Our hospital group's central store keeps supplies in plastic totes on comb racks, and staff carry them to the packing benches by hand. We need tote-lifting mobile robots that fetch one tote at a time, carry it and set it down on another rack.

1. Deliver 150 robots a year.
2. Each carries one tote, 580 × 358 × 138 mm, weighing up to 50 kg full. Its load may lie 50 mm off the middle. It must stay put at every stop.
3. The racks stay. A tote rests on five level arms, 40 mm wide, 25 mm deep and 80 mm apart, pointing into the aisle. Tote undersides are 450 mm above the floor on some racks and 700 mm on others. The robot drives in along the arms.
4. The full lifting stroke takes at most 4 s.
5. Travel at 3.5 m/s, and stop within 4 m when laden, also after a power failure.
6. Floors are dry sealed concrete, friction 0.6, with waves of 8 mm under any wheel and sharp edges of 3 mm. Indoors, 5 to 40 °C, no washing.
7. At most 750 mm long, 550 mm wide and 80 kg without tote. It turns on the spot within an 800 mm circle.
8. Run 5 hours on a charge at 48 V. Existing charging posts touch two contacts at the tail, 79 and 105 mm above the floor and 136 mm left of the centre line.
9. Find its way by the code tiles already on our floors.
10. People walk in the same aisles: comply with ISO 3691-4.
11. Our own technicians must change the battery within 10 minutes with hand tools, at any height of the load. Wearing parts must have published standard sizes, so that we can tender for them again.

# The design

**Getting under a tote at 450 and over an arm at 700**

The racks set the heights. To drive in under a tote at 450 mm, everything below it must fold under that. To clear the upper arms, the seat must rise past 700. Five arms 40 wide at 80 pitch want a comb, so the tote stands on four upright ribs, at 40 and 118 mm either side of the middle. The tightest gap between arm and rib is 16.5 mm. Between the seat and the highest screw head on the comb's floor there are 51 mm, enough for an arm 25 deep. The inner ribs end in horns, 592 apart at the seat, which catch the 580 tote when the robot stops.

Horns and side walls stand about 50 above the seat, so the folded seat must lie below 400. I settle on a seat that travels from 382 to 782 mm, with the folded walls at 435.

A single scissor looks simplest. Folded to 118 mm between pivots, raised 400 and still standing on a 318 mm foot, it needs links of √(518² + 318²) = 608 mm. Folded, with pivot blocks, it is 646 long. A 750 body then has 52 mm left at each end, and a 40 mm scanner, shell and safety edge use 50 of that. Two tiers of 410 mm links fold to 406 between pivots, so I take those.

**What the folded lift asks of its screw**

The links work between 8.3 and 39.2 degrees. The worst case is the start: 50 kg plus about 17 kg of lift is 657 N, and two tiers ask 2 × 657 / tan 8.3° = 9.0 kN of horizontal pull. A screw at the base would need the same pull, but would put all of it through the lower links. Between the middle joints it splits over both tiers, 2.26 kN at each link end, and leaves the chassis free for electronics and battery.

A 20 × 5 ball screw behind a 10:1 gearbox gives 10.7 kN per N m of motor torque, at 0.95 and 0.9 efficiency. The start takes 0.84 N m of the 400 W servo's 1.27. The nut travels 88 mm at 30 mm/s, or 2.9 s plus ramps. The screw can run back, so the motor's 1.5 N m spring brake holds the load. In travel the lift stands on four polyurethane pads, which unload the screw.

I limit the drive to 15 kN for a blocked tray. The coupling then sees 13 N m of its 21. One of the two 7202 bearings takes the whole pull: 0.26 × 15 = 3.9 kN equivalent, against a static rating near 4.4. That is thin: the maker must confirm the rating, or the drive's limit comes down. Each middle pin carries two bushes at 3.75 kN, centred 6.1 and 22.2 mm out: 106 N m, or 323 MPa on 15 mm of quenched and tempered 42CrMo4. If the tray blocks near the top, the aluminium links see about 110 MPa, less than half their yield; their 34 mm width also backs the bushes' flanges.

**Grip on two wheels**

Two driven wheels on one line, turning opposite ways, let the robot spin on the spot. The same servo, but with a brake of 1.1 N m, turns a 150 mm wheel through 7:1 at 514 rpm, 4.0 m/s; 10:1 would stop at 2.8. Rated torque is 8.4 N m a wheel, 225 N for the pair, against about 24 N of rolling drag laden.

Casters must carry the ends, and then the driven wheels have to keep the floor. Spring-loaded drive units press equally hard empty and laden. Set for 39 % of the empty weight, 268 N, they would need a friction of 0.81 to stop 120 kg at 1.8 m/s². So each wheel shares a steel rocker with a rear caster, pivoted 120 mm behind the axle, and its load grows with the payload. The driven wheels carry an estimated 35 % laden, 412 N, and the same stop asks 216 / 412 = 0.52. The weight's shift forward is largely made up by the brake force's own pull on the rockers, and the casters' drag helps a little.

A wheel raised by d turns its rocker by d/237 + 0.49d/323 relative to the body. The 3 degrees before the end of swing therefore allow 9 mm. A 3 mm edge asks the front casters for about 210 N of push. As the rockers' pivots stand 58 mm high, that push takes 210 × 58/237 = 51 N off the driven wheels and leaves 0.6 × 361 = 217 N of grip, which is a tie. Rolling, the robot crosses on its momentum: at 0.3 m/s it holds 5.4 J, and the edge takes 1.2.

**Making 150 a year**

The chassis is laser-cut S235, 6 mm for the floor and 5 for the frames, bent and welded. The lift's seats are milled 1 mm deep after welding, so weld distortion doesn't reach the rails. Links, blocks and carrier are milled from 6061, and the crossbar from 7075; pins are turned and ground. Tray and outer ribs are folded 5052, the horns S355. The four shell panels are moulded in ABS, 3 mm thick, with half a degree of draft or more on lugs, lamp windows and grille opening, and more on the faces where the mould shuts on itself. Grille and lamp bezels are printed, as their openings would complicate those moulds.

Servos, gearboxes, screw, rails, casters, bushes and bearings are bought. Bushes follow ISO 3547, the ball nut DIN 69051, the rails size 15, which keeps later tenders open.

**Cables, assembly and service**

The lift's cables climb the right lower link in a closed duct, then hang in one wide loop behind the lift motor. At the base pivot they wrap at only about three cable diameters while the link turns 31 degrees. Drag-chain cable usually wants 7.5 or more in motion, so this stays open: the bend there must be widened before release.

The chassis is welded and coated first, then takes wheel units, rails and electronics. The lift is closed in a jig and set on as a whole. Top frame, moving cables, comb and safety edges follow, then the panels. The battery goes in last, through the tail, beneath the lift: four door screws, three leads and two battery screws. A red prop on the left frame swings behind the slide block for work under a raised tray.

**Against the needs**

- Volume: the processes suit 150 a year; the moulds are not costed.
- Tote: 50 kg is met for lifting. With it raised, the mass on the rocker pivots has its centre some 480 mm above them, so the front casters lift at 9.81 × 120/480 = 2.45 m/s² in a reverse stop. With the load 50 mm to the rear this falls to an estimated 2.0, below the 2.3 that spring brakes of 1.5 N m like the lift's would give. The wheels therefore have brakes of 1.1 N m, which give 2.3 × 1.1/1.5 = 1.7 m/s². That case is met if no brake gives over 1.1 × 2.0/1.7 = 1.3 N m, which the supplier has to state. Raised travel is held to 0.3 m/s; to be tested. Staying put isn't shown: the horns leave the tote 12 mm of play, and 1.8 m/s² asks 0.18 of friction on the ribs. If tests find less, they need a grip lining.
- Racks: met, with 15 mm under the lower totes and up to 26 above the upper arms, which is what the comb's depth leaves.
- Stroke: met, just over 3 s.
- Speed: the drives reach 4.0 m/s, but standard casters are made for about 1.1 m/s (EN 12532); ones rated for 3.5 must be found. A controlled stop from 3.5 m/s at 1.8 m/s² takes 3.40 m plus 0.35 for 0.1 s of reaction, 3.75 m; met on paper for a centred load. A load 50 mm forward takes some 37 N off the driven wheels, so that the stop asks 216 / 375 = 0.58 of the floor's 0.6, where 2 m/s² would ask 0.64; to be tested. A load to one side unloads one wheel; that grip is still to be worked out. The 4 m leave 0.17 s for scanner, relay and drive to react, which is to be checked. After a power failure, brakes of 1.5 N m would ask an estimated 0.68, and the wheels would slip. Those of 1.1 ask 204 / 412 = 0.50 and take 3.5²/(2 × 1.7) + 0.35 = 3.95 m before drag helps. This isn't shown until the brakes are known to take 120 × 3.5²/4 = 368 J each at full torque; if not, they must be changed. With the load 50 mm forward they ask 204 / 375 = 0.54; that grip and the distance are to be tested too. With the load raised, a 2 m/s² stop would ask about 0.70, so the ramp there is 1.5 m/s², which asks 0.70 × 1.5/2 = 0.53.
- Floor: 8 mm waves, met by calculation, with 9 allowed. 3 mm edges are met while rolling. Starting up against one has no margin with a centred load and is to be tested; with the load 50 mm forward the front casters ask about 250 N against 190 N of grip, so that start is missed. From there the controller backs off 100 mm and crosses at 0.3 m/s, for which 0.3²/(2 × 0.1) = 0.45 m/s² is enough. Service at 5 to 40 °C isn't shown: the bought parts' ratings and the heat under the shell are to be checked.
- Size: 678 long and 472 wide over the stop buttons, both met as drawn; the length is to be checked again with bellows and larger scanners. The tray's corners sweep 690 mm, met. Mass 70 kg, met.
- Five hours: 480 Wh allows 96 W on average. Laden travel takes 24 × 3.5 = 84 W at the wheels, and controller, camera and scanners 22 W, so five hours of it without a pause are missed. The buyer must state the duty, or the battery must grow.
- Charging contacts: met, 79 and 105 mm up and 136 mm left, in a pocket of the tail.
- Floor codes: a camera looks down at the turning centre; reading at speed is to be tested.
- ISO 3691-4: two scanners, two safety edges, two stop buttons and a two-channel relay; missed as drawn, and to be assessed once bellows and scanners are laid out. The scissor has no guard, which is its weakest point there. It needs a bellows; how that clears the scanners' view has to be worked out. Both scanners must be PL d types, which are larger than 40 mm; the rear one must also leave its place under the lift motor, which is only 62 mm high and would lie inside the bellows.
- Battery change: six screws and three plugs at any lift height; the 10 minutes are to be timed.
- Standard wearing parts: met for bushes, bearings, nut and rails; missed for the treads, which are moulded on their hubs; for the casters a standard size is to be confirmed. The hubs must take bought tyres of a catalogue size.

**Next**

The model that follows doesn't have the first two yet; all three hold up its release.

1. Lay out bellows and scanners, and widen the lift cables' bend at the base pivot.
2. Choose casters rated for 3.5 m/s, and tyres, and fit the hubs to the tyres.
3. Get the makers' figures for brakes and screw bearings, and the buyer's duty; then test the stops, load off centre, and the run-up.

design.py (build123d, millimetres) builds the pieces and their assembly, and ends with product, the parts list, where each made piece names the folder of its shop programs. Its other words: bodies: what moves as one, the first standing still; joins: how the copies of a body hold; joints: a tree, each at 0 in the pose drawn; stops: copies that meet at the end of a range; loops: pins that close a linkage; couples: gears, screws, belts and cables; rolls: how it runs on the floor; cables: drawn only; order: each copy with the way it comes from, and how far; show: about six seconds of the product at work; along: threaded on before the wire is fixed; bends: pressed aside as the other moves; carries: the load of its use; yearly: how many are made in a year; spec: the ratings, loads, sizes and flows of such a product; drives: what moves each axis; tools: tool points with their payload; unit: two parts of one bought reducer or screw. Part 1 of 4:

FILE: design.py
"""Tote-lifting mobile robot: two driven wheels on bogies, a two-tier scissor lift worked by a ball screw, and a comb tray.

The nose points to -Y, the robot's left is +X, and the origin lies on the floor under the middle of the axle.
"""
import functools
import math

from build123d import *


SIDES = (-1, 1)  # right, left
RIGHT, LEFT, FRONT, REAR, ABOVE, BELOW = [-1, 0, 0], [1, 0, 0], [0, -1, 0], [0, 1, 0], [0, 0, 1], [0, 0, -1]
LOW = (Align.CENTER, Align.CENTER, Align.MIN)
HIGH = (Align.CENTER, Align.CENTER, Align.MAX)
PITCH = {3: 0.5, 4: 0.7, 5: 0.8, 6: 1.0}  # ISO metric coarse
CLEAR = {3: 3.4, 4: 4.5, 5: 5.5, 6: 6.6}  # ISO 273 medium
SINK = {3: 6.8, 4: 9.1}  # countersinks for ISO 10642
LEAD_IN = 0.5
DRAFT, SHUT_DRAFT = 1, 4  # where the moulds leave plastic, and where they shut on each other


def grid(x, y, cx=0, cy=0):
    """The corners of a rectangle with these half sizes."""
    return [(cx + i * x, cy + j * y) for i in SIDES for j in SIDES]


def ring(d, count, start=0):
    """Even places on a pitch circle."""
    turns = [math.radians(start + 360 * k / count) for k in range(count)]
    return [(d / 2 * math.cos(t), d / 2 * math.sin(t)) for t in turns]


def paired(spots):
    """These places and their mirror images."""
    return [(side * x, y) for side in SIDES for x, y in spots]


def about(at, spots):
    return [(at[0] + x, at[1] + y) for x, y in spots]


def bore(d, depth):
    """A plain hole, down from each current location."""
    Cylinder(d / 2, depth, align=HIGH, mode=Mode.SUBTRACT)


def seat(d, depth):
    """An H7 bore with its lead-in."""
    bore(d, depth)
    Cone(d / 2 - LEAD_IN, d / 2 + LEAD_IN, 2 * LEAD_IN, align=HIGH, mode=Mode.SUBTRACT)


def tapped(size, depth):
    """A blind thread; its core hole runs three pitches deeper."""
    bore(size, depth)
    bore(size - PITCH[size], depth + 3 * PITCH[size])


def sunk(size, depth):
    """A clearance hole for a countersunk screw."""
    bore(CLEAR[size], depth)
    Cone(CLEAR[size] / 2, SINK[size] / 2, (SINK[size] - CLEAR[size]) / 2, align=HIGH, mode=Mode.SUBTRACT)


def figure(points, grow=0):
    """A polygon, grown or shrunk all round."""
    corners = [Vector(*p) for p in points]
    if sum(a.cross(b).Z for a, b in zip(corners, corners[1:] + corners[:1])) < 0:
        corners.reverse()
    outward = [(b - a).normalized().cross(Vector(0, 0, 1)) for a, b in zip(corners, corners[1:] + corners[:1])]
    with BuildSketch() as shape:
        Polygon(*(p + (a + b) * (grow / (1 + a.dot(b))) for p, a, b in zip(corners, outward[-1:] + outward, outward)), align=None)
    return shape.sketch


def turned(points):
    """The half section (radius, height) of a round piece, ready to revolve about Z."""
    return Plane.XZ * figure(points)


def bent(line, t, inside=None):
    """The section of a sheet, t thick, whose middle follows this line; its bends have this inside radius, or else t."""
    inside = inside or t
    line = [Vector(*p) for p in line]
    ways = [(b - a).normalized() for a, b in zip(line, line[1:])]
    normals = [Vector(-w.Y, w.X) for w in ways]
    mitres = [normals[0], *((a + b) / (1 + a.dot(b)) for a, b in zip(normals, normals[1:])), normals[-1]]
    left, right = ([p + m * (s * t / 2) for p, m in zip(line, mitres)] for s in (1, -1))
    with BuildSketch() as section:
        add(figure([(p.X, p.Y) for p in left + right[::-1]]))
        for k in range(1, len(line) - 1):
            inner, outer = (left[k], right[k]) if ways[k - 1].cross(ways[k]).Z > 0 else (right[k], left[k])
            for corner, radius in ((inner, inside), (outer, inside + t)):
                fillet(section.vertices().sort_by_distance(corner)[0], radius)
    return section.sketch


def mirrored(part):
    with BuildPart() as other:
        mirror(part, about=Plane.YZ)
    return other.part


# ================================================================ sizes
# ---- body
LENGTH, WIDTH, GROUND = 678, 450, 25
EDGE_PROUD, EDGE_TOP, EDGE_GAP = 7, 38, 0.8  # the rubber safety edge
EDGE_SHEET, EDGE_FLANGE, EDGE_SCREW_INSET, EDGE_SCREW_Y, EDGE_SCREW_ANGLES = 1.2, 10, 6, (92, 190), (9, 28)  # its carrier
BODY_X, BODY_R = WIDTH / 2 - EDGE_PROUD, LENGTH / 2 - EDGE_PROUD
CORNER_R = 101
CORNER_X = BODY_X - CORNER_R
CORNER_Y = math.sqrt((BODY_R - CORNER_R) ** 2 - CORNER_X**2)
WALL, SEAM, GLUE, PRINT_PLAY = 3, 0.5, 0.04, 0.25
INSIDE_R, ROOT_R = WALL / 2, 0.8  # where the shell's walls meet, and at the roots of intakes and recesses
FLOOR_Z, FLOOR_T, FLOOR_INSET = 28, 6, 1
FLOOR_TOP = FLOOR_Z + FLOOR_T
BROW_Z, BROW_LEAN = 97, 17
BAY_X, BAY_FRONT, BAY_CORNER, BAY_REAR_R, BAY_REAR_LEAN = 173, -231, 20, 305, 3
# bonnet rows: y, height in the middle, x of the crease, step down to the wing
BONNET = [(-340, 110, 110, 0.3), (-305, 123, 116, 0.6), (-270, 132.5, 122, 2), (-235, 139, 128, 3.5), (-190, 145, 134, 4)]
BONNET_CROWN, BONNET_RAMP, BONNET_LINE, BONNET_STEP = 2, 14, 15, 0.7
# flank rows: y, height of the waist, x and height of the shoulder, height of the deck
FLANK = [(-CORNER_Y + SEAM, BROW_Z, 205.5, 138, 139), (-157, 117, 201, 143, 144), (-115, 139, 199, 149, 150), (-70, 145, 201, 154, 155.5),
         (-25, 147, 203, 158, 160), (30, 147, 203, 159, 161), (90, 147, 203, 159, 160), (145, 146, 203, 158, 159), (CORNER_Y - SEAM, 146, 203, 158, 159)]
TAIL_WAIST, TAIL_TOP, TAIL_SHOULDER, TAIL_FALL = 146, 158.5, 15.5, 2
ARCH_R, ARCH_X, LIP_X, LIP_T, LIP_TOP = 84, 185, 192, 2.4, 130
ARCH_NOTCH, NECK_L, NECK_Z = 44, 62, 154  # the arch opens through the deck
ARCH_LIGHT_W, ARCH_LIGHT_T, ARCH_LIGHT_FROM = 19, 2, 6
STOP_AT, STOP_HOLE = (-147, 91), 22.3  # IEC 60947-5-1 operator of 22 mm
RESET_AT, RESET_HOLE = (-143, 65), 8.2
MODE_AT, MODE_HOLE = (-108, 68), 6.2  # a toggle on the right flank: automatic, or by hand
LUG_W, LUG_T, LUG_REACH, LUG_RISE, INSERT_D = 12, 4.4, 18, 0.24, 5
NOSE_LUGS, TAIL_LUGS = paired([(55, -313), (158, -276)]), paired([(118, 295), (158, 276)])
SIDE_LUGS = [(203, y) for y in (-180, -112, 112, 180)]
TONGUES = [(157, y) for y in (-158, 128)]  # they tie the side covers to the frames
TONGUE_W, TONGUE_T, TONGUE_TIP, TONGUE_FALL, TONGUE_HOLE = 16, 2.4, 150, 0.01, 5.5
PANEL_Y, PANEL_W, PANEL_Z, PANEL_CORNER = 308, 206, (39, 137), 6  # recess of the battery door in the tail
HATCH, DOOR_T, DOOR_PLAY, DOOR_SCREWS, DOOR_BOSS = (177, 92), 3, INSIDE_R, grid(96, 34, 0, 88), (10, 2)
POCKET_X, POCKET_Y, POCKET_W, POCKET_Z = 136, 287, 40, (49, 135)  # beside the door, which so carries no wiring: main switch on the right, charge contacts on the left
SWITCH_Z, SWITCH_BODY, SOCKET_BEHIND, SOCKET_REACH = 112, (44, 36), 24, 28  # the sockets of switch and contacts face the battery
CONTACT_Z, CONTACT_SLOT, CONTACT_SCREWS, CONTACT_FLANGE, CONTACT_PROUD, CHARGE_SOCKET_Z = 92, (16, 52), ring(66, 2, 90), (24, 80, 6), 14, 80

# ---- face of the nose; lamps and grille as seen from the front, intakes on a plane across the corner
CHEEK_ANGLE = 36
LAMP = [(201, 128), (205, 123), (205, 106), (172, 105), (132, 101), (94, 112), (153, 119), (180, 125)]
LENS = [(200, 126), (203, 122), (203, 108), (172, 107), (155, 105.5), (155, 117), (180, 123)]
LENSLETS, LENSLET_R, LENSLET_H = [(190, 116), (178, 114.5), (165, 113)], 14, 1
LAMP_DEPTH, LAMP_TAPER = (-320, -205), 0.9
LAMP_SKIN, LAMP_FLANGE, LENS_LEDGE = 2, 2, 1.2
LAMP_TIP, LAMP_FLANGE_TIP, LAMP_END, LENS_END = 94, 90, ((205.5, 123), (205.5, 106.5)), ((202, 122), (202, 108))  # the bezel's point, the window and the lens end in lands
LAMP_BACK, LAMP_SUNK, LAMP_BOARD_AT, LAMP_BOARD, LAMP_SCREW_X = 295, 1.5, (-3, 113), (64, 13), 27
INTAKE_MOUTH = [(20, 102), (-32, 100.5), (-83, 91), (-107, 50), (-5, 51), (31, 49), (23, 88)]
INTAKE_THROAT = [(18, 99), (-30, 96), (-47, 86), (-66, 55), (-5, 55), (28, 53), (21, 87)]
INTAKE_BACK, INTAKE_FRONT, INTAKE_T, DUCT_T = 305, 319, 2, 2.5
INTAKE_LAND = Pos(0, 2, 0)  # the throat runs on straight this far, so that the ramp has no feather edge
FIN, FIN_DEPTH = [(207, 99), (203, 100), (186, 49), (190, 48)], ((-215, 0.3), (-285, -0.7))
GRILLE = [(83, 106), (116, 90), (95, 50), (-95, 50), (-116, 90), (-83, 106)]
GRILLE_R, GRILLE_T, GRILLE_SCREWS, GRILLE_SEAT_Y, GRILLE_BOSS = 330, 3, paired([(78, 99)]), -314, 5
CELL_W, CELL_H, CELL_TIP, CELL_X, CELL_Z, CELL_LEAST = 12.4, 5.2, 3.4, 10.8, 7.2, 12
BLANK_W, BLANK_Z = 94, (53, 77)
SILL_W, SILL_H, SILL_DEPTH = 192, 4, 1.4  # the bevel under the grille
PILOT_D = 2.3  # for thread-forming screws of 2.9

# ---- wheels; each shares a rocker with a rear caster. The body stands on the front casters and the rockers' pivots, which lie so far back that the brakes (1.7 m/s2) don't rock it with the rated load raised
WHEEL_D, WHEEL_X, WHEEL_W = 150, 188, 33
AXLE_Z = WHEEL_D / 2
HUB_D, HUB_RIB_D, HUB_LIP, HUB_HOLLOW_D, TREAD_EDGE = 125, 135, 3, 110, 3
HUB_WEB, HUB_RECESS_D, HUB_PILOT, HUB_BOLTS = (16, 23), 54, 20, ring(38, 6)
HUB_PIN_HOLES, HUB_PIN_HOLE = ring(112, 8, 22.5), (3.5, 4)
HUB_KEYS, HUB_KEY, DRILL_POINT = 12, (8, 4), 118  # holes round the rim, which the tread fills
COVER_D, COVER_T, COVER_DISH, COVER_SCREWS = 98, 3, (66, 0.5), ring(85, 8)
COVER_HOLE, COVER_HOLES = 3, ring(60, 3, 90)
ROCKER_X, ROCKER_T, ROCKER_PIVOT, ROCKER_SWING = 171, 15, (120, 58), (-3, 3.4)  # the floor may lie 9 high or 10 low under the wheel
ROCKER_NOSE, ROCKER_BOSS, ROCKER_WAIST, ROCKER_TAIL_Z = (-74, -56, 55.3), (48, 38), 165, 50.5
ROCKER_BLOCK, ROCKER_BLOCK_SCREWS, ROCKER_BLOCK_DOWELS, DOWEL = 40, grid(13, 14), ring(26, 2, 90), (6, 12)
DOWEL_SLOT, DOWEL_DEPTH = 8, DOWEL[1] - FLOOR_T + 3  # one dowel places the block, the other clocks it in a slot
BUFFER, BUFFER_Y, BUFFER_STUD, CASTER_ARM_T = (15, 10), (-66, 178), 6, 8  # the rear buffer is squeezed 1.2 at the end of the swing, and keeps the tread off the arch light

# ---- bought drives
SERVO, SERVO_PILOT, SERVO_SHAFT, SERVO_FLANGE = 60, (50, 3), (14, 30), 7  # the usual 60 mm servo flange
SERVO_HOLES = ring(70, 4, 45)
STATOR_L, BRAKE_L, ENCODER_L = 64, 28, 18
SIGNAL, POWER = (10, 9), (16, 12)  # width and height of keyed plugs; those for power take 6 mm2 and 60 A
WHEEL_GEAR_D, WHEEL_GEAR_FLANGE, WHEEL_GEAR_HOLES, WHEEL_GEAR_BACK = 64, (92, 66, 8), grid(39, 21), 26
WHEEL_RATIO, LIFT_RATIO, LIFT_GEAR_L = 7, 10, 70
FRONT_CASTER_X, REAR_CASTER_X, CASTER_Y, CASTER_HOLES, FRONT_WELL, REAR_WELL = 115, 140, 220, grid(21, 21), 90, 96
CASTERS = paired([(FRONT_CASTER_X, -CASTER_Y), (REAR_CASTER_X, CASTER_Y)])
CASTER_D, CASTER_W, CASTER_TRAIL, CASTER_H, CASTER_PLATE = 50, 20, 17, 72, (56, 4.5)

# ---- scissor; it stands open, with no guard or bellows
LINK_L, LINK_W, LINK_T = 410, 34, 15
PIN_D, PRESS, RUN, PLAY = 15, 0.04, 0.04, 0.1
BUSH_D, BUSH_L, BUSH_FLANGE = 17, 11, (23, 1)  # ISO 3547 flanged bush, 12 over its flange
STEP = BUSH_FLANGE[1] + PLAY
INNER_X = 98
OUTER_X = INNER_X + LINK_T + STEP
FRAME_X, CAP_X = INNER_X - STEP, OUTER_X + LINK_T + 2 * PLAY
FRONT_Y, BASE_Z = -198, 163
RISE, RISE_LOW, STROKE = 118, 59, 400  # height of one tier as it stands and at its lowest; travel of the tray
SPAN, SPAN_LOW, SPAN_HIGH = (math.sqrt(LINK_L**2 - h**2) for h in (RISE, RISE_LOW, RISE_LOW + STROKE / 2))
SLOPE = math.degrees(math.asin(RISE / LINK_L))
REAR_Y, MID_Z, TOP_Z = FRONT_Y + SPAN, BASE_Z + RISE, BASE_Z + 2 * RISE
CAP_D, CAP_T, CAP_SCREWS, CAP_THREAD = 30, 3, ring(8, 2, 90), 8
PIN_HEAD = (18, 3)
ROOT_D, ROOT_CONE, ROOT_HEAD, STUB_SEAT = 20, 2, (24, 3), 23  # the pins of the middle joints are thicker in their seats
SET_SCREW, STUB_GROOVE, STUB_GROOVE_X = (5, 12), (5.5, 1.5), FRAME_X - 12.5  # a set screw reaches into a groove round each stub pin
SHAFT_D, JOURNAL_L = 25, 16
CROSS_PIN = (5, 32)  # ISO 8752; locks a link on its cross shaft, in step with the link on the other end
BLOCK_W, BLOCK_L, BLOCK_CROWN, BLOCK_BORE, BLOCK_SLOT = 34, 50, 18, 18, 6.5
SLIDE_BLOCK, FIXED_BLOCK = (16, 12.5), (32, 25.5)  # pivot above the foot, and what the screws clamp
BLOCK_HOLES, CARRIAGE_THREAD, CARRIAGE_STEEL = grid(12.5, 12.5), 4, 42  # carriage MGN15H
RAIL, RAIL_Y, RAIL_HOLES, RAIL_GRIP, CARRIAGE = (15, 156, 10), 164, (-60, -20, 20, 60), 5.5, (32, 59, 16)  # profile rail MGN15
INNER_BLOCK_X, OUTER_BLOCK_X = (x + LINK_T + STEP + BLOCK_W / 2 for x in (INNER_X, OUTER_X))
BRACE, BRACE_AT, BRACE_SCREWS = (30, 24), (50, 1), [(42, -4), (58, -4)]
DUCT_SHEET, DUCT_SPAN, DUCT_SIDE, DUCT_NOTCH = 1.5, (34, 366), (4, 34.5), 22
CLAMP_BORE, CLAMP_W, CLAMP_T, CLAMP_REACH, CLAMP_TAB = 14, 10, 1.5, 14.5, 5  # lined P-clips hold the lift's cables
LOOP_X, LOOP_Y = 22, REAR_Y + 100  # the clip at the far end of their flex loop, behind the lift's servo
LOOP_BRACKET, LOOP_SCREWS = (20, 3), [REAR_Y - 20, REAR_Y - 50]
DUCT_SCREWS = [(LINK_L / 2 + k * 104, 11) for k in (-1.5, -0.5, 0.5, 1.5)]
PLUG_BRACKET, PLUG_SHEET, PLUG_BRACKET_SCREWS, PLUG_SCREWS = (368, 392, 60, 26), 4, [(376, -7), (376, 7)], [(51, -8), (51, 8)]
PAD, BAR_PAD, PAD_Y, BAR_PAD_X = (20, 25), (20, 17), REAR_Y - 4, 75  # the lift is let down on these four until its screw is unloaded; folded, they are squeezed 0.5 or more
PROP, PROP_X, PROP_NOSE, PROP_SCREW_Y, PROP_SWING = (12, 26), 155.5, (7, 10), (163, 234), 6.5  # swings behind the left slide block for work under the raised tray

# ---- lift drive; y as the lift stands
BAR_T, BAR_H, BAR_CORNER, BAR_BEVEL, BAR_THREAD = 40, 60, 10, 6, 12
BAR_BACK = FRONT_Y + BAR_T / 2
SCREW_D, SCREW_LEAD, SCREW_TIP = 20, 5, -238  # the end disc only keeps the nut on; folded, it is 6 clear
NUT_D, NUT_FLANGE, NUT_L = 36, (58, 44, 10), 51  # DIN 69051 form B
NUT_HOLES = [p for p in ring(47, 8) if abs(p[0]) > 1]
DISC_D, DISC_T, DISC_SCREWS = 40, 5, ring(11, 2, 125)
ROD_D, ROD_X, ROD_TIP, ROD_SEAT, ROD_TAPER = 12, 60, -225, 20, 2
GUIDE_D, GUIDE_L, GUIDE_FLANGE, GUIDE_HOLES = 21, 24, (32, 6), ring(32, 4, 45)  # ball bushing LMK12
COLLAR, SLEEVE = (24, 11), (16, 1.5, 44)  # on the guide rods; they stop the tray 5 above its stroke
THRUST_Y, THRUST_T, THRUST_H, SLING_HOLE_X = -40, 32, 64, 14
MOTOR_PLATE_Y, MOTOR_PLATE_T = 62, 14
SIDE_T, SIDE_H, SIDE_NOSE, GROOVE, SIDE_SCREW_Z, SIDE_SCREW_SUNK = 22, 44, 8, 3, 14, 7
SWELL_L, SWELL_RAMP, SWELL_R = 48, 35, 20  # round the motor plate's groove and screws, a side is as high as that plate
PLATE_X = FRAME_X - SIDE_T + GROOVE
HOUSING_D, HOUSING_NOSE, HOUSING_FLANGE, HOUSING_THROAT, HOUSING_HOLES = 46, 10, (70, 6), 29, ring(58, 4, 45)
BEARING, SEAL_W, LOCKNUT = (15, 35, 11), 7, (24, 7)  # two 7202 B back to back, 21.76 to 22 wide together, and a nut GUK M15 x 1
BEARING_SUNK, RETAINER_T, RETAINER_GAP, SPIGOT_PLAY = 2, 11, 0.5, 0.1  # the retainer's spigot nips the outer rings before its flange can land
RELIEF_D, RELIEF_W, THREAD_UNDER = 13.4, 2, 0.5  # the locknut's thread runs on under the inner ring, into a relief
THRUST_BACK = THRUST_Y + THRUST_T
HOUSING_Y = THRUST_BACK + HOUSING_FLANGE[1]
BEARING_BACK, RETAINER_BACK = HOUSING_Y - BEARING_SUNK, HOUSING_Y + RETAINER_GAP + RETAINER_T
LOCK_THREAD = (BEARING_BACK - THREAD_UNDER, BEARING_BACK + LOCKNUT[1] + 3)
GEAR_Y = MOTOR_PLATE_Y + MOTOR_PLATE_T
SCREW_END, COUPLING = (12, 34), (40, 50, 14)  # drive end of the screw; coupling and the y at which it starts

# ---- tray, centred over the axle
TOP_FRAME_Z, TOP_FRAME_T, TOP_FRAME = TOP_Z + FIXED_BLOCK[0], 6, (166, -228, 244)
TRAY_Z, TRAY_T, TRAY_BEND, HORN_BEND = TOP_FRAME_Z + TOP_FRAME_T, 3, 4, 6
SEAT_Z, TRAY_KNEE_Z, TRAY_TOP = 500, 520, 552.5
TRAY_X, TRAY_FLARE, TRAY_L, TRAY_NOTCH_X, TRAY_CORNER = 204, 11, 540, 172, 3
TRAY_WINDOWS = [(-156, 70), (0, 130), (156, 70)]
RIB_X, RIB_L, RIB_CORNER, RIB_WINDOWS, RIB_WINDOW = 118, 580, 10, (-205, -75, 75, 205), (66, 30, 472)
HORN_X = 40
HORN = [(300, 430), (300, 456), (334, 487), (LENGTH / 2, 546), (333, 549), (301, 505), (296, SEAT_Z)]
REAR_HORN = HORN[:2] + about((-EDGE_PROUD - FLOOR_INSET, 0), HORN[2:5]) + HORN[5:]  # its tip ends with the floor plate, so that the safety edge meets an obstacle first
RIB_SCREWS, HORN_SCREWS = grid(92, 205), grid(18, 205)
TOTE_SENSOR_Y, TOTE_SENSOR, TOTE_SENSOR_SCREWS, TOTE_SENSOR_HOLE = -110, (20, 16, 18), ring(30, 2), 12
TOTE, TOTE_RIM, TOTE_BAND = (580, 358, 138), 11, 22
TOTE_SIDE_RIBS, TOTE_END_RIBS, TOTE_GRIP, TOTE_SWEEP = (56, 168, 232), (53, 134), (106, 32, 8), 40

# ---- chassis and electrics
FRAME_T, WEB_X, FLANGE_X, FRAME_Y = 5, 170, 112, (-222, 242)
DECK_Z, SEAT_DEPTH, SEAT_CORNER = BASE_Z - FIXED_BLOCK[0], 1, 8  # the seats of rails and base blocks, milled after welding
FRAME_TOP = DECK_Z + SEAT_DEPTH
MOTOR_WINDOW, ARM_NOTCH, ACCESS_HOLE = (104, 120), (176, 100), 10
WHEEL_NOTCH, TREAD_GAP, ROCKER_NOTCH, CAMERA_WINDOW = 80, 2, (161, -54, 70), 64
WEB_HOLE_AT, WEB_HOLE, GROMMET_WALL, GROMMET_LIP = (STOP_AT[0], 84), 44, 1.5, 3
BRIDGE_Y, BRIDGE_T, BRIDGE_BEND, BRIDGE_CLIP = (-168, -256), 6, 8, 32
BULKHEAD_Y, BULKHEAD_TOP, BULKHEAD_HOLES = 150, (96, 143), paired([(128, 97)])
SHELF, SHELF_T, SHELF_SCREWS = (128, -122, 44), 4, grid(121, 70, 0, -40)
SHELF_SLOTS, SHELF_SLOT = paired([(88, -85)]), (28, 60, 6)
BATTERY, BATTERY_BACK, BATTERY_Z = (140, 196, 88), 236, 42  # it slides out through the tail
BATTERY_FLANGE, BATTERY_EAR_T, BATTERY_HANDLE = (6.5, 5.5), 3, (60, 25, 8, 46)
BATTERY_SOCKETS = {"load": (-52, SWITCH_Z - BATTERY_Z, POWER), "charger": (52, CHARGE_SOCKET_Z - BATTERY_Z, POWER), "data": (52, 70, SIGNAL)}
RUNNER, RUNNER_X, RUNNER_GROOVE, RUNNER_SCREW_X, RUNNER_SCREW_Y, EAR_SCREW_Z = (16, 176, 20), 71, 6, 82, 65, 48
LIMIT_EARLY = 3  # the tray-down switch closes, and slows the lift, this far before its pads
UPPER_LIMIT, TRAY_DOWN = ((-154, FRONT_Y + span + s * CARRIAGE_STEEL / 2) for s, span in zip(SIDES, (SPAN_HIGH, SPAN_LOW - LIMIT_EARLY)))  # each meets an end of the right carriage
LIMIT_BODY, LIMIT_L, TRAY_DOWN_L, LIMIT_NOSE, LIMIT_SLOT, LIMIT_SCREWS = 10, 20, 30, 6, 8, [(0, -8), (0, -18)]
LIMIT_SPOTS = about(UPPER_LIMIT, LIMIT_SCREWS[:1]) + about(TRAY_DOWN, LIMIT_SCREWS)
SCANNER_W, SCANNER_Y, SCANNER_Z, SCANNER_HEAD_D, SCANNER_CAP, SCANNER_SCREWS = 40, -263, (126, 146, 162), 34, (20, 0.5), paired([(10, 133)])
ARM_W, ARM_T, ARM_TOP, ARM_FOOT, ARM_SCREWS = 38, 4, 147, 42, paired([(8, 52)])
REAR_SCANNER_Y, REAR_SCANNER_RISE, REAR_ARM_Z = 278, 22, 138  # it looks back over the deck, and lies under the folded lift and above the battery's way
# bought units: middle, size, and the screws in their base flange
WHEEL_DRIVE = ((0, -103), (152, 84, 36), grid(82, 32))
LIFT_DRIVE = ((-60, -215), (64, 66, 30), ring(76, 2))
RELAY = ((60, -215), (64, 66, 24), ring(76, 2))
CONTACTOR = ((-127, -105), (60, 64, 36), ring(76, 2, 90))
CONVERTER = ((127, -105), (60, 64, 26), ring(76, 2, 90))
RESISTOR = ((0, -282), (90, 36, 20), ring(102, 2))
CONTROLLER = ((20, 8), (124, 64, 28), grid(68, 24))
UNIT_FLANGE = 2.5
CAMERA, CAMERA_SCREWS = (46, 30), paired([(29, 0)])
BOARD_AT, BOARD, BOARD_T, BOARD_HOLES, STANDOFF = (0, -80), (130, 64), 1.6, grid(60, 27), (4.2, 10)
EDGE_NOTCHES, EDGE_NOTCH_W = (44, 100), 8  # for the leads of the front and the rear edge
SIDE_GATE_Y, GATE_RELIEF = 130, (4, 14, 2)  # the floor plate is notched under the side covers' gates: depth, length, corner
# keyed plugs: where they sit on a unit's lid or a board's edge, the way their cable leaves, and their size
WHEEL_DRIVE_PLUGS = {"right motor": (-9, -2, RIGHT, POWER), "right encoder": (-6, 18, RIGHT, SIGNAL), "left motor": (9, -2, LEFT, POWER), "left encoder": (6, 18, LEFT, SIGNAL),
                     "48 V": (-67, -25, ABOVE, POWER), "24 V": (-56, 34, RIGHT, SIGNAL), "bus": (56, 34, LEFT, SIGNAL), "lift control": (-24, -30, FRONT, SIGNAL), "stop": (28, -30, FRONT, SIGNAL)}
LIFT_DRIVE_PLUGS = {"48 V": (7, 23, REAR, POWER), "control": (24, 24, REAR, SIGNAL), "upper limit": (-10, 26, REAR, SIGNAL),
                    "motor": (-10, -8, RIGHT, POWER), "encoder": (-14, -22, RIGHT, SIGNAL), "stop": (25, -5, LEFT, SIGNAL), "resistor": (24, -23, FRONT, POWER)}
RELAY_PLUGS = {"wheel drive": (-24, 26, REAR, SIGNAL), "right stop": (-8, 26, REAR, SIGNAL), "24 V": (8, 26, REAR, SIGNAL), "left stop": (24, 26, REAR, SIGNAL),
               "coil": (25, 6, LEFT, SIGNAL), "rear edge": (25, -10, LEFT, SIGNAL), "front edge": (8, -26, FRONT, SIGNAL), "scanner": (-8, -26, FRONT, SIGNAL),
               "lift drive": (-25, -5, RIGHT, SIGNAL), "controller": (0, 5, ABOVE, SIGNAL), "tray down": (-25, 11, RIGHT, SIGNAL), "rear scanner": (25, -26, LEFT, SIGNAL)}
CONTACTOR_PLUGS = {"in": (0, 4, ABOVE, POWER), "wheel drive": (20, -23, ABOVE, POWER), "lift drive": (-4, -23, ABOVE, POWER), "tap": (22, 24, REAR, SIGNAL), "coil": (-14, 24, REAR, SIGNAL)}
CONVERTER_PLUGS = {"in": (-22, 24, REAR, SIGNAL), "out": (-20, 10, RIGHT, SIGNAL)}
RESISTOR_PLUGS = {"in": (-36, 0, ABOVE, POWER)}
CONTROLLER_PLUGS = {"camera": (-46, -25, FRONT, SIGNAL), "tote sensor": (-30, -25, FRONT, SIGNAL), "scanner": (-14, -25, FRONT, SIGNAL), "relay": (2, -25, FRONT, SIGNAL),
                    "bus": (46, -25, FRONT, SIGNAL), "24 V": (55, -8, LEFT, SIGNAL), "battery": (46, 25, REAR, SIGNAL)}
BOARD_PLUGS = {"supply": (65, -12, LEFT), "controller": (65, 8, LEFT), "drives": (-65, -11, RIGHT), "relay": (12, -32, FRONT),
               "right lamp": (-30, -32, FRONT), "left lamp": (30, -32, FRONT), "right arch": (-46, -32, FRONT), "left arch": (46, -32, FRONT)}
CLIPS, CLIP, CLIP_BORE = (130, 230, 330), (12, 12, 8), 4.2  # along the right upper inner link
TRAY_CLIP_Y = -135
SADDLES, SADDLE = paired([(137, 50), (137, 116)]), (40, 10, 15)  # under the frames' flanges


# ================================================================ shell
@functools.cache
def plan(inset=0):
    """The body's outline on the floor: both ends lie on the turning circle."""
    x, r, big = BODY_X - inset, CORNER_R - inset, BODY_R - inset
    tx, ty = (v * big / (BODY_R - CORNER_R) for v in (CORNER_X, CORNER_Y))
    with BuildSketch() as outline:
        with BuildLine():
            for s in SIDES:
                Line((s * x, -s * CORNER_Y), (s * x, s * CORNER_Y))
                RadiusArc((s * x, s * CORNER_Y), (s * tx, s * ty), -r)
                RadiusArc((s * tx, s * ty), (-s * tx, s * ty), -big)
                RadiusArc((-s * tx, s * ty), (-s * x, s * CORNER_Y), -r)
        make_face()
    return outline.sketch


def across(y):
    """The upright plane across the robot at y; it faces forward."""
    return Plane.XZ.offset(-y)


def cheek(side, out):
    """The plane across a front corner, this far from the robot's middle; it faces outward."""
    c, s = math.cos(math.radians(CHEEK_ANGLE)), math.sin(math.radians(CHEEK_ANGLE))
    return Plane((side * s * out, -c * out, 0), x_dir=(c, side * s, 0), z_dir=(side * s, -c, 0))


def handed(side, points, grow=0):
    return figure([(side * x, z) for x, z in points], grow)


@functools.cache
def roof(drop=0):
    """All that lies under the bonnet: crowned, with a crease toward each wing."""
    with BuildPart() as under:
        for y, z, crease, step in BONNET:
            top, foot = z - drop, crease + BONNET_RAMP
            wing = top - BONNET_CROWN - step
            with BuildSketch(across(y)):
                with BuildLine():
                    ThreePointArc((-crease, top - BONNET_CROWN), (0, top), (crease, top - BONNET_CROWN))
                    Polyline((crease, top - BONNET_CROWN), (foot, wing), (WIDTH / 2, wing + 1), (WIDTH / 2, -LENGTH),
                             (-WIDTH / 2, -LENGTH), (-WIDTH / 2, wing + 1), (-foot, wing), (-crease, top - BONNET_CROWN))
                make_face()
        loft()
    return under.part


@functools.cache
def nose_body(inset=0, base=FLOOR_TOP):
    """The solid nose, this far under its skin."""
    with BuildPart() as solid:
        extrude(Plane.XY.offset(base) * plan(inset), BROW_Z - base)
        extrude(Plane.XY.offset(BROW_Z) * plan(inset), TAIL_TOP - BROW_Z, taper=BROW_LEAN)
        add(roof(inset), mode=Mode.INTERSECT)
    return solid.part


@functools.cache
def nose_room(inset=WALL):
    """The hollow of the nose, rounded where brow and bonnet meet."""
    with BuildPart() as room:
        add(nose_body(inset, 0))
        fillet([e for e in room.faces().filter_by(GeomType.CONE).edges() if min(v.Z for v in e.vertices()) > BROW_Z + 1], INSIDE_R)
    return room.part


@functools.cache
def tail_body(inset=0, base=FLOOR_TOP):
    """The solid tail, this far under its skin: a bevel at the waist, and a deck that falls to the rear."""
    waist, lean = TAIL_WAIST - inset / 2, math.degrees(math.atan(TAIL_SHOULDER / (TAIL_TOP - TAIL_WAIST)))
    with BuildPart() as solid:
        extrude(Plane.XY.offset(base) * plan(inset), waist - base)
        extrude(Plane.XY.offset(waist) * plan(inset), 20, taper=lean)
        split(bisect_by=Plane((0, CORNER_Y, TAIL_TOP - inset), z_dir=(0, math.tan(math.radians(TAIL_FALL)), 1)), keep=Keep.BOTTOM)
        split(bisect_by=across(CORNER_Y - 10), keep=Keep.BOTTOM)
    return solid.part


def bay():
    """The opening in the deck that the lift stands in; it narrows a little toward both ends, for draft."""
    narrow = lambda y: BAY_X - (abs(y) - CORNER_Y) * math.tan(math.radians(BAY_REAR_LEAN if y > 0 else DRAFT))
    with BuildSketch() as opening:
        add(figure([(s * narrow(y), y) for s in SIDES for y in (BAY_FRONT, 0, CORNER_Y - 10, LENGTH / 2)[::s]]))
        fillet(opening.vertices().group_by(Axis.Y)[0], BAY_CORNER)
        Circle(BAY_REAR_R, mode=Mode.INTERSECT)
        with Locations((0, SCANNER_Y - SCANNER_W / 2 - 1)):  # notch for the scanner
            Trapezoid(SCANNER_W + 4, 60, 90 + DRAFT, align=(Align.CENTER, Align.MIN))
    return opening.sketch


def lug(x, y, toward):
    """A drafted lug that lies on the floor plate and runs out to the wall"""
    with BuildPart() as part:
        for at, rise in ((-LUG_W / 2, LUG_RISE), (LUG_REACH, 0)):
            with BuildSketch(Plane.YZ.offset(at)):
                with Locations((0, LUG_T / 2)):
                    Rectangle(LUG_W - 2 * rise, LUG_T - 2 * rise)
        loft()
    with BuildPart() as placed:
        add(Location((x, y, FLOOR_TOP), (0, 0, toward)) * part.part)
        extrude(plan(2), TAIL_TOP, mode=Mode.INTERSECT)
    return placed.part


def tongue(y):
    """A drafted tongue from the left cover's wall that lies on the frame's flange"""
    with BuildPart() as part:
        for x in (TONGUE_TIP, BODY_X):
            grow = TONGUE_FALL * (x - WEB_X + 2 * FRAME_T)
            with BuildSketch(Plane.YZ.offset(x)):
                with Locations((y, FRAME_TOP + TONGUE_T / 2)):
                    Rectangle(TONGUE_W + 2 * grow, TONGUE_T + 2 * grow)
        loft()
        with BuildPart(mode=Mode.SUBTRACT):
            with Locations((BAY_X + 1, y, 0)):
                Box(WIDTH, 2 * TONGUE_W, TAIL_TOP, align=(Align.MIN, Align.CENTER, Align.MIN))
            add(flank(2), mode=Mode.SUBTRACT)
    return part.part


def scoop(side, grow=0, land=True):
    """The hollow of an intake: a ramp from the grille down to its throat."""
    throat, mouth = cheek(side, INTAKE_BACK) * handed(side, INTAKE_THROAT, grow), cheek(side, INTAKE_FRONT) * handed(side, INTAKE_MOUTH, grow)
    with BuildPart() as hollow:
        if land:
            loft([INTAKE_LAND * (cheek(side, INTAKE_BACK) * handed(side, INTAKE_THROAT, grow - 0.1)), throat], ruled=True)
        loft([throat, mouth], ruled=True)
        loft([mouth, Pos(0, -30, 0) * (cheek(side, INTAKE_FRONT) * handed(side, INTAKE_MOUTH, grow + 0.7))], ruled=True)
    return hollow.part


def fin(side):
    """The slanted blade in an intake."""
    with BuildPart() as blade:
        loft([across(y) * handed(side, FIN, grow) for y, grow in FIN_DEPTH], ruled=True)
        split(bisect_by=Plane(INTAKE_LAND * cheek(side, INTAKE_BACK).location), keep=Keep.TOP)
    return blade.part


def lamp_room(side, outline=tuple(LAMP), grow=0):
    """A lamp's outline, drawn through the nose with draft."""
    with BuildPart() as room:
        loft([across(y) * handed(side, outline, grow + taper) for y, taper in zip(LAMP_DEPTH, (LAMP_TAPER, -LAMP_TAPER))], ruled=True)
    return room.part


@functools.cache
def square_end(inset, high, low):
    """The plane square to the nose's skin through two places of the front view; it faces forward. Toward the flank a lamp's outline grazes the skin, and would leave feather edges."""
    (a, normal), (b, _) = (nose_body(inset).find_intersection_points(Axis((x, -LENGTH, z), REAR))[0] for x, z in (high, low))
    return Plane(b, z_dir=normal.cross(a - b))


def lamp_land():
    """What the land at the outer end of the left lamp's window takes off the nose."""
    with BuildPart() as tip:
        add(lamp_room(1, about((-2, 0), LAMP_END) + about((2, 0), LAMP_END[::-1])))
        split(bisect_by=square_end(0, *LAMP_END), keep=Keep.TOP)
    return tip.part


def grille_room(back):
    """The grille's opening from the front as far as this y."""
    with BuildPart() as room:
        extrude(across(back) * figure(GRILLE, 0.02 * (GRILLE_SEAT_Y - back)), 45, taper=-1.2)
    return room.part


def sill():
    """What the bevel under the grille takes off the nose."""
    top = GRILLE[2][1]
    with BuildPart() as bevel:
        revolve(turned([(BODY_R - SILL_DEPTH, top), (BODY_R + SILL_DEPTH, top), (BODY_R + SILL_DEPTH, top - 2 * SILL_H)]), Axis.Z)
        Box(SILL_W, LENGTH, TAIL_TOP, align=(Align.CENTER, Align.MAX, Align.MIN), mode=Mode.INTERSECT)
    return bevel.part


@functools.cache
def moulded_nose():
    with BuildPart() as nose:
        add(nose_body())
        with BuildPart(mode=Mode.SUBTRACT):  # the bonnet stands proud of its shut line
            extrude(plan(-1), TAIL_TOP)
            extrude(plan(BONNET_LINE), TAIL_TOP, mode=Mode.SUBTRACT)
            add(roof(BONNET_STEP), mode=Mode.SUBTRACT)
        with BuildPart(mode=Mode.SUBTRACT) as room:  # the hollow, but for the walls of the intakes
            add(nose_room())
            for side in SIDES:
                add(INTAKE_LAND * scoop(side, DUCT_T, land=False), mode=Mode.SUBTRACT)
                fillet(room.edges(Select.NEW), ROOT_R)
        add(grille_room(-300), mode=Mode.SUBTRACT)
        add(sill(), mode=Mode.SUBTRACT)
        with BuildPart():  # bosses behind the grille, each on a web from the brow
            with BuildSketch(across(-BODY_R)):
                with Locations(GRILLE_SCREWS):
                    Circle(3.6)
                    Rectangle(3.2, 10.5, align=(Align.CENTER, Align.MIN))
            extrude(amount=-BODY_R - GRILLE_SEAT_Y - 7, taper=DRAFT)
            add(nose_body(2), mode=Mode.INTERSECT)
            add(Pos(0, 0, -0.3) * grille_room(GRILLE_SEAT_Y), mode=Mode.SUBTRACT)
        for side in SIDES:
            add(scoop(side), mode=Mode.SUBTRACT)
            with BuildPart():
                add(fin(side))
                add(nose_body(0.5), mode=Mode.INTERSECT)
            add(lamp_room(side), mode=Mode.SUBTRACT)
        add([lamp_land(), mirrored(lamp_land())], mode=Mode.SUBTRACT)
        extrude(bay(), TAIL_TOP, mode=Mode.SUBTRACT)
        split(bisect_by=across(-CORNER_Y - SEAM), keep=Keep.TOP)
        for x, y in NOSE_LUGS:
            add(lug(x, y, -90))
        with Locations(across(GRILLE_SEAT_Y)), Locations(GRILLE_SCREWS):
            bore(PILOT_D, 8)
    return nose.part


def make_nose():
    with BuildPart() as nose:
        add(moulded_nose())
        with Locations([(x, y, FLOOR_TOP + LUG_T + 1) for x, y in NOSE_LUGS]):
            bore(INSERT_D, LUG_T + 1)
    return nose.part


def recess(x, width, heights, grow):
    with BuildSketch() as outline:
        with Locations((x, sum(heights) / 2)):
            RectangleRounded(width + 2 * grow, heights[1] - heights[0] + 2 * grow, PANEL_CORNER + grow)
    return outline.sketch


def panel_room(grow=0):
    """The recess of the battery door in the tail, and the pocket on either side of it"""
    with BuildPart() as room:
        for x, floor, width, heights, depth in [(0, PANEL_Y, PANEL_W, PANEL_Z, 30), *((s * POCKET_X, POCKET_Y, POCKET_W, POCKET_Z, 34) for s in SIDES)]:
            with BuildPart() as pocket:
                extrude(across(floor - grow) * recess(x, width, heights, grow), -depth, taper=-2)
                fillet(pocket.faces().sort_by(Axis.Y)[0].edges(), INSIDE_R + grow)
    return room.part


def tail_room():
    """The hollow of the tail, rounded at waist and shoulder, and where the recesses meet the wall."""
    with BuildPart() as room:
        add(tail_body(WALL, 0))
        fillet([e for e in room.faces().filter_by(GeomType.CONE).edges() if abs((e @ 0).Z - (e @ 1).Z) < 5], INSIDE_R)
        add(panel_room(WALL), mode=Mode.SUBTRACT)
        wall = room.faces().filter_by(GeomType.CYLINDER).sort_by(SortBy.AREA)[-1]
        fillet([e for rim in wall.inner_wires() for e in rim.edges()], ROOT_R)
    return room.part


@functools.cache
def moulded_tail():
    with BuildPart() as tail:
        add(tail_body())
        add(tail_room(), mode=Mode.SUBTRACT)
        extrude(bay(), TAIL_TOP + 1, mode=Mode.SUBTRACT)
        split(bisect_by=across(CORNER_Y + SEAM), keep=Keep.BOTTOM)
        add(panel_room(), mode=Mode.SUBTRACT)
        for x, y in TAIL_LUGS:
            add(lug(x, y, 90))
        with BuildSketch(across(PANEL_Y)):
            with Locations((0, BATTERY_Z - 1)):
                RectangleRounded(*HATCH, 1, align=(Align.CENTER, Align.MIN))
        extrude(amount=WALL, mode=Mode.SUBTRACT)
        with Locations(across(PANEL_Y - WALL - DOOR_BOSS[1])), Locations(DOOR_SCREWS):
            Cylinder(DOOR_BOSS[0] / 2, DOOR_BOSS[1], align=HIGH)
            bore(INSERT_D, WALL + DOOR_BOSS[1])
        with BuildSketch(across(POCKET_Y)):
            with Locations((-POCKET_X, SWITCH_Z)):
                Circle(STOP_HOLE / 2)
            with Locations((POCKET_X, CONTACT_Z)):
                RectangleRounded(*CONTACT_SLOT, 2)
                with Locations(CONTACT_SCREWS):
                    Circle(CLEAR[4] / 2)
        extrude(amount=WALL, mode=Mode.SUBTRACT)
    return tail.part


def make_tail():
    with BuildPart() as tail:
        add(moulded_tail())
        with Locations([(x, y, FLOOR_TOP + LUG_T + 1) for x, y in TAIL_LUGS]):
            bore(INSERT_D, LUG_T + 1)
    return tail.part


def make_battery_door():
    """A plain plate that comes right off; its inner face is z = 0"""
    with BuildPart() as door:
        with BuildSketch():
            add(recess(0, PANEL_W, PANEL_Z, -DOOR_PLAY))
            with Locations(DOOR_SCREWS):
                Circle(CLEAR[4] / 2, mode=Mode.SUBTRACT)
        extrude(amount=DOOR_T)
    return door.part


@functools.cache
def flank(inset=0, base=FLOOR_TOP, past=0):
    """The solid left flank, this far under its skin: upright to the waist, a broad bevel to the shoulder, then the deck."""
    ends = {0: -past, len(FLANK) - 1: past}
    with BuildPart() as solid:
        for k, (y, waist, shoulder_x, shoulder_z, deck) in enumerate(FLANK):
            inner = BAY_X - inset
            with BuildSketch(across(y + ends.get(k, 0))):
                Polygon((inner, base), (BODY_X - inset, base), (BODY_X - inset, waist - 0.45 * inset),
                        (shoulder_x - 0.6 * inset, shoulder_z - inset), (inner, deck - inset), align=None)
        loft()
    return solid.part


def arch(grow=0, start=ARCH_X):
    """The room of the left wheel, with draft."""
    widen = lambda x: ARCH_R + grow + (x - ARCH_X) * math.tan(math.radians(DRAFT))
    with BuildPart() as room:
        with Locations(Plane.YZ.offset(start)), Locations((0, AXLE_Z)):
            Cone(widen(start), widen(WIDTH / 2), WIDTH / 2 - start, align=LOW)
        with BuildSketch(Plane.YZ.offset(start)):
            with Locations((0, AXLE_Z + ARCH_R)):
                Rectangle(ARCH_NOTCH + 2 * grow, ARCH_NOTCH / 2)
        extrude(amount=WIDTH / 2 - start, taper=-DRAFT)
    return room.part


def flank_room():
    """The hollow of the left flank, rounded at waist and shoulder."""
    with BuildPart() as room:
        add(flank(WALL, 0, 1))
        fillet([e for e in room.edges() if e.length > CORNER_Y and e.center().X > ARCH_X and e.center().Z > FLOOR_TOP], INSIDE_R)
    return room.part


def lip_band():
    """The heights between which the arch has lips; their ends lean, as the mould shuts along them"""
    with BuildPart() as band:
        with BuildSketch(Plane.YZ.offset(BODY_X - 1)):
            with Locations((0, AXLE_Z)):
                Rectangle(LENGTH, LIP_TOP - AXLE_Z, align=(Align.CENTER, Align.MIN))
        extrude(amount=LIP_X - BODY_X + 1, taper=SHUT_DRAFT)
    return band.part


@functools.cache
def moulded_side_cover():
    with BuildPart() as cover:
        add(flank())
        add(flank_room(), mode=Mode.SUBTRACT)
        with BuildPart():  # lips that carry the arch light
            add(arch(LIP_T))
            add(lip_band(), mode=Mode.INTERSECT)
        with BuildPart():  # the neck of deck beside the notch is twice as thick
            with BuildSketch(Plane.YZ.offset(BODY_X)):
                with Locations((0, NECK_Z)):
                    Rectangle(NECK_L, NECK_L / 4, align=(Align.CENTER, Align.MIN))
            extrude(amount=BAY_X - BODY_X, taper=0.6)
            add(flank(2), mode=Mode.INTERSECT)
        add(arch(), mode=Mode.SUBTRACT)
        fillet([e for e in cover.edges() if abs(e.center().X - BODY_X + WALL) < 0.01 and AXLE_Z < e.center().Z < LIP_TOP and LIP_TOP - AXLE_Z < e.length < ARCH_R], INSIDE_R)  # the lips' roots
        with Locations(Plane.YZ.offset(BODY_X)):
            with Locations(STOP_AT):
                bore(STOP_HOLE, 2 * WALL)
            with Locations(RESET_AT):
                bore(RESET_HOLE, 2 * WALL)
        for x, y in SIDE_LUGS:
            add(lug(x, y, 0))
        for x, y in TONGUES:
            add(tongue(y))
    return cover.part

@functools.cache
def make_left_side_cover():
    with BuildPart() as cover:
        add(moulded_side_cover())
        with Locations([(x, y, FLOOR_TOP + LUG_T + 1) for x, y in SIDE_LUGS]):
            bore(INSERT_D, LUG_T + 1)
        with Locations([(x, y, FRAME_TOP + TONGUE_T) for x, y in TONGUES]):
            bore(TONGUE_HOLE, TONGUE_T)
    return cover.part


def make_right_side_cover():
    with BuildPart() as cover:
        mirror(make_left_side_cover(), about=Plane.YZ)
        with Locations(Plane((-BODY_X, *MODE_AT), z_dir=RIGHT)):
            bore(MODE_HOLE, 2 * WALL)
    return cover.part


def make_grille():
    cell = [(CELL_W / 2, 0), (CELL_W / 2 - CELL_TIP, CELL_H / 2), (CELL_TIP - CELL_W / 2, CELL_H / 2)]
    cell += [(-u, -v) for u, v in cell]
    with BuildSketch() as honeycomb:  # it runs out against the rim, the blank plate and the screws' bosses
        with Locations([(i * CELL_X, GRILLE[2][1] + 4.6 + (j + i % 2 / 2) * CELL_Z) for i in range(-10, 11) for j in range(8)]):
            Polygon(*cell, align=None)
        add(figure(GRILLE, -2), mode=Mode.INTERSECT)
        with Locations((0, BLANK_Z[1] + 1)):
            Rectangle(BLANK_W + 2, BLANK_Z[1], align=(Align.CENTER, Align.MAX), mode=Mode.SUBTRACT)
        with Locations(GRILLE_SCREWS):
            Circle(5.5, mode=Mode.SUBTRACT)
    cells = [across(-290) * face for face in honeycomb.faces() if face.area > CELL_LEAST]
    with BuildPart() as grille:
        extrude(across(-290) * figure(GRILLE, -0.5), 50)
        Cylinder(GRILLE_R, TAIL_TOP, align=LOW, mode=Mode.INTERSECT)
        with BuildPart():  # raised blank plate
            with Locations((0, -GRILLE_R, BLANK_Z[0])):
                Box(BLANK_W, 20, BLANK_Z[1] - BLANK_Z[0], align=LOW)
            Cylinder(GRILLE_R + 1.5, TAIL_TOP, align=LOW, mode=Mode.INTERSECT)
        Cylinder(GRILLE_R - GRILLE_T, TAIL_TOP, align=LOW, mode=Mode.SUBTRACT)
        extrude(cells, 50, dir=FRONT, mode=Mode.SUBTRACT)
        with Locations(across(GRILLE_SEAT_Y)), Locations(GRILLE_SCREWS):
            Cylinder(4.5, GRILLE_BOSS, align=LOW)
            Cylinder(CLEAR[3] / 2, 20, align=LOW, mode=Mode.SUBTRACT)
            with Locations((0, 0, GRILLE_BOSS)):
                Cylinder(3.3, 10, align=LOW, mode=Mode.SUBTRACT)
    return grille.part


def make_intake():
    with BuildPart() as insert:
        extrude(figure(INTAKE_THROAT, 2), INTAKE_T / 2, both=True)
    return insert.part


@functools.cache
def make_left_lamp_bezel():
    """Goes in from behind, until its flange lies on the inside of the nose."""
    back = cheek(1, LAMP_BACK)
    screws = about(LAMP_BOARD_AT, ring(2 * LAMP_SCREW_X, 2))
    with BuildPart() as bezel:
        add(lamp_room(1, grow=-PRINT_PLAY))
        add(nose_body(LAMP_SUNK), mode=Mode.INTERSECT)
        split(bisect_by=Plane.YZ.offset(LAMP_TIP), keep=Keep.TOP)
        with BuildPart():  # flange along the top and both ends
            add(lamp_room(1, grow=LAMP_FLANGE))
            add(Pos(0, 0, LAMP_FLANGE + 1) * lamp_room(1, grow=LAMP_FLANGE + 0.5), mode=Mode.INTERSECT)
            add(nose_room(WALL + GLUE), mode=Mode.INTERSECT)
            split(bisect_by=Plane.YZ.offset(LAMP_FLANGE_TIP), keep=Keep.TOP)
        split(bisect_by=back, keep=Keep.TOP)
        with BuildPart(mode=Mode.SUBTRACT):  # hollow behind, but for the bosses of the lamp board
            add(lamp_room(1, grow=-1.7))
            add(nose_body(LAMP_SUNK + LAMP_SKIN + LENS_LEDGE), mode=Mode.INTERSECT)
            with Locations(back), Locations([(t, z + 3.5, -1) for t, z in screws]):
                Box(7, 20, 9, align=(Align.CENTER, Align.MAX, Align.MIN), mode=Mode.SUBTRACT)
        for grow, depth in ((0, LAMP_SKIN + GLUE), (-LENS_LEDGE, LAMP_SKIN + LENS_LEDGE + 0.5)):  # the lens's recess, and the window in its ledge
            with BuildPart(mode=Mode.SUBTRACT):
                add(lamp_room(1, LENS, grow))
                add(nose_body(LAMP_SUNK + depth), mode=Mode.SUBTRACT)
                split(bisect_by=square_end(1, *LENS_END).offset(-grow - PRINT_PLAY), keep=Keep.TOP)
        with Locations(back), Locations(screws):
            Cylinder(PILOT_D / 2, 8, align=LOW, mode=Mode.SUBTRACT)
    return bezel.part


def make_right_lamp_bezel():
    return mirrored(make_left_lamp_bezel())


@functools.cache
def make_left_lens():
    """Three shallow domes stand on its face."""
    face = nose_body(1)
    spots = [face.find_intersection_points(Axis((x, -LENGTH, z), REAR))[0] for x, z in LENSLETS]
    with BuildPart() as lens:
        add(face)
        with Locations([at - normal * (LENSLET_R - LENSLET_H) for at, normal in spots]):
            Sphere(LENSLET_R)
        add(lamp_room(1, LENS, -PRINT_PLAY), mode=Mode.INTERSECT)
        add(nose_body(LAMP_SUNK + LAMP_SKIN), mode=Mode.SUBTRACT)
        split(bisect_by=square_end(1, *LENS_END), keep=Keep.TOP)
    return lens.part


def make_right_lens():
    return mirrored(make_left_lens())


def make_lamp_board():
    with BuildPart() as board:
        with BuildSketch():
            RectangleRounded(*LAMP_BOARD, 1)
            with Locations(ring(2 * LAMP_SCREW_X, 2)):
                Circle(1.6, mode=Mode.SUBTRACT)
        extrude(amount=BOARD_T)
    return board.part


# ================================================================ chassis
def unit_screws(unit):
    return about(unit[0], unit[2])


ROCKER_BLOCK_X = ROCKER_X - STEP - ROCKER_BLOCK / 2
ROCKER_MID_X = ROCKER_X + ROCKER_T / 2
ROCKER_BLOCK_SPOTS = paired(about((ROCKER_BLOCK_X, ROCKER_PIVOT[0]), ROCKER_BLOCK_SCREWS))
DOWEL_SPOTS = paired(about((ROCKER_BLOCK_X, ROCKER_PIVOT[0]), ROCKER_BLOCK_DOWELS))
BUFFER_SPOTS = paired([(ROCKER_MID_X, y) for y in BUFFER_Y])
LUG_SPOTS = NOSE_LUGS + TAIL_LUGS + [(-x, y) for x, y in SIDE_LUGS] + SIDE_LUGS
FLOOR_UNIT_SPOTS = unit_screws(CONTACTOR) + unit_screws(CONVERTER) + unit_screws(WHEEL_DRIVE) + unit_screws(RESISTOR)
BRIDGE_SPOTS = unit_screws(RELAY) + unit_screws(LIFT_DRIVE)
BRIDGE_TOP = CASTER_H + BRIDGE_T
RUNNER_Y = BATTERY_BACK - RUNNER[1] / 2
RUNNER_SPOTS = grid(RUNNER_SCREW_X, RUNNER_SCREW_Y, 0, RUNNER_Y)
EDGE_SCREWS = paired([(BODY_X - EDGE_SCREW_INSET, -y) for y in EDGE_SCREW_Y] + [ring(2 * (BODY_R - EDGE_SCREW_INSET), 1, angle - 90)[0] for angle in EDGE_SCREW_ANGLES])
EDGE_SPOTS = EDGE_SCREWS + [(x, -y) for x, y in EDGE_SCREWS]


def make_floor_plate():
    with BuildPart() as plate:
        with BuildSketch():
            add(plan(FLOOR_INSET))
            for x, front, rear in ((WHEEL_X - TREAD_GAP, -WHEEL_NOTCH, WHEEL_NOTCH), ROCKER_NOTCH):
                with Locations(paired([(WIDTH / 2, (front + rear) / 2)])):
                    RectangleRounded(WIDTH - 2 * x, rear - front, 4, mode=Mode.SUBTRACT)
            for x, y in CASTERS:
                with Locations((x, y)):
                    Circle((FRONT_WELL if y < 0 else REAR_WELL) / 2, mode=Mode.SUBTRACT)
            Circle(CAMERA_WINDOW / 2, mode=Mode.SUBTRACT)
            for s, length in zip(SIDES, EDGE_NOTCHES):
                with Locations((0, s * BODY_R)):
                    SlotOverall(length, EDGE_NOTCH_W, rotation=90, mode=Mode.SUBTRACT)
            with Locations(paired([(BODY_X - FLOOR_INSET, SIDE_GATE_Y)])):
                RectangleRounded(2 * GATE_RELIEF[0], *GATE_RELIEF[1:], mode=Mode.SUBTRACT)
        extrude(amount=FLOOR_T)
        with Locations((0, 0, FLOOR_T)):
            for d, spots in ((CLEAR[4], LUG_SPOTS + RUNNER_SPOTS), (CLEAR[5], ROCKER_BLOCK_SPOTS), (DOWEL[0], DOWEL_SPOTS), (4, FLOOR_UNIT_SPOTS + BUFFER_SPOTS), (3, EDGE_SPOTS)):
                with Locations(spots):
                    bore(d, FLOOR_T)
    return plate.part


FRAME_LINE = [(WEB_X - FRAME_T / 2, FLOOR_TOP), (WEB_X - FRAME_T / 2, FRAME_TOP - FRAME_T / 2), (FLANGE_X, FRAME_TOP - FRAME_T / 2)]
BLOCK_SHOULDER, RAIL_SHOULDER, RAIL_SEAT_Y = FRONT_Y + BLOCK_L / 2, INNER_BLOCK_X + RAIL[0] / 2, RAIL_Y - RAIL[1] / 2 - SEAT_CORNER
PROP_SPOTS = [(PROP_X, y) for y in PROP_SCREW_Y]
PROP_SET = about(PROP_SPOTS[1], ring(2 * (PROP_SCREW_Y[1] - PROP_SCREW_Y[0]), 1, -90 - PROP_SWING))  # where its front screw goes when it is in use


@functools.cache
def bent_frame():
    """The left frame as it is welded in; motor, rocker block and caster arm reach through its web"""
    with BuildPart() as frame:
        extrude(across(FRAME_Y[1]) * bent(FRAME_LINE, FRAME_T), dir=FRONT, amount=FRAME_Y[1] - FRAME_Y[0])
        with BuildSketch(Plane.YZ.offset(WEB_X)):
            with Locations((0, FLOOR_TOP)):
                RectangleRounded(MOTOR_WINDOW[0], 2 * (MOTOR_WINDOW[1] - FLOOR_TOP), 6)
            with Locations((ROCKER_PIVOT[0], FLOOR_TOP)):
                RectangleRounded(ROCKER_BLOCK + 4, 2 * ROCKER_BLOCK + 4, 3)
            with Locations((FRAME_Y[1], FLOOR_TOP)):
                RectangleRounded(2 * (FRAME_Y[1] - ARM_NOTCH[0]), 2 * (ARM_NOTCH[1] - FLOOR_TOP), 10)
            with Locations(WEB_HOLE_AT):
                Circle(WEB_HOLE / 2)
        extrude(amount=-FRAME_T, mode=Mode.SUBTRACT)
        with Locations((0, 0, FRAME_TOP)), Locations(unit_screws(CONVERTER)):
            bore(ACCESS_HOLE, FRAME_T)
    return frame.part


@functools.cache
def make_left_frame():
    """Carries the lift on two milled seats: the base block and the rail each lie against a shoulder"""
    with BuildPart() as frame:
        add(bent_frame())
        with BuildSketch(Plane.XY.offset(DECK_Z)):
            with Locations((0, BLOCK_SHOULDER)):
                Rectangle(WIDTH, LENGTH, align=(Align.CENTER, Align.MAX))
            with Locations((RAIL_SHOULDER, RAIL_SEAT_Y)):
                RectangleRounded(WIDTH, LENGTH, SEAT_CORNER, align=(Align.MAX, Align.MIN))
        extrude(amount=SEAT_DEPTH, mode=Mode.SUBTRACT)
        with Locations((0, 0, FRAME_TOP)):
            for d, spots in ((3, about((OUTER_BLOCK_X, FRONT_Y), BLOCK_HOLES) + [(INNER_BLOCK_X, RAIL_Y + y) for y in RAIL_HOLES] + [(-x, y) for x, y in LIMIT_SPOTS]),
                             (4, [p for p in SHELF_SCREWS if p[0] > 0] + TONGUES), (5, PROP_SPOTS + PROP_SET)):
                with Locations(spots):
                    bore(d, FRAME_T)
    return frame.part


def make_right_frame():
    return mirrored(make_left_frame())


BRIDGE_LINE = [(BRIDGE_Y[0] - BRIDGE_T / 2, FLOOR_TOP), (BRIDGE_Y[0] - BRIDGE_T / 2, CASTER_H + BRIDGE_T / 2), (BRIDGE_Y[1], CASTER_H + BRIDGE_T / 2)]
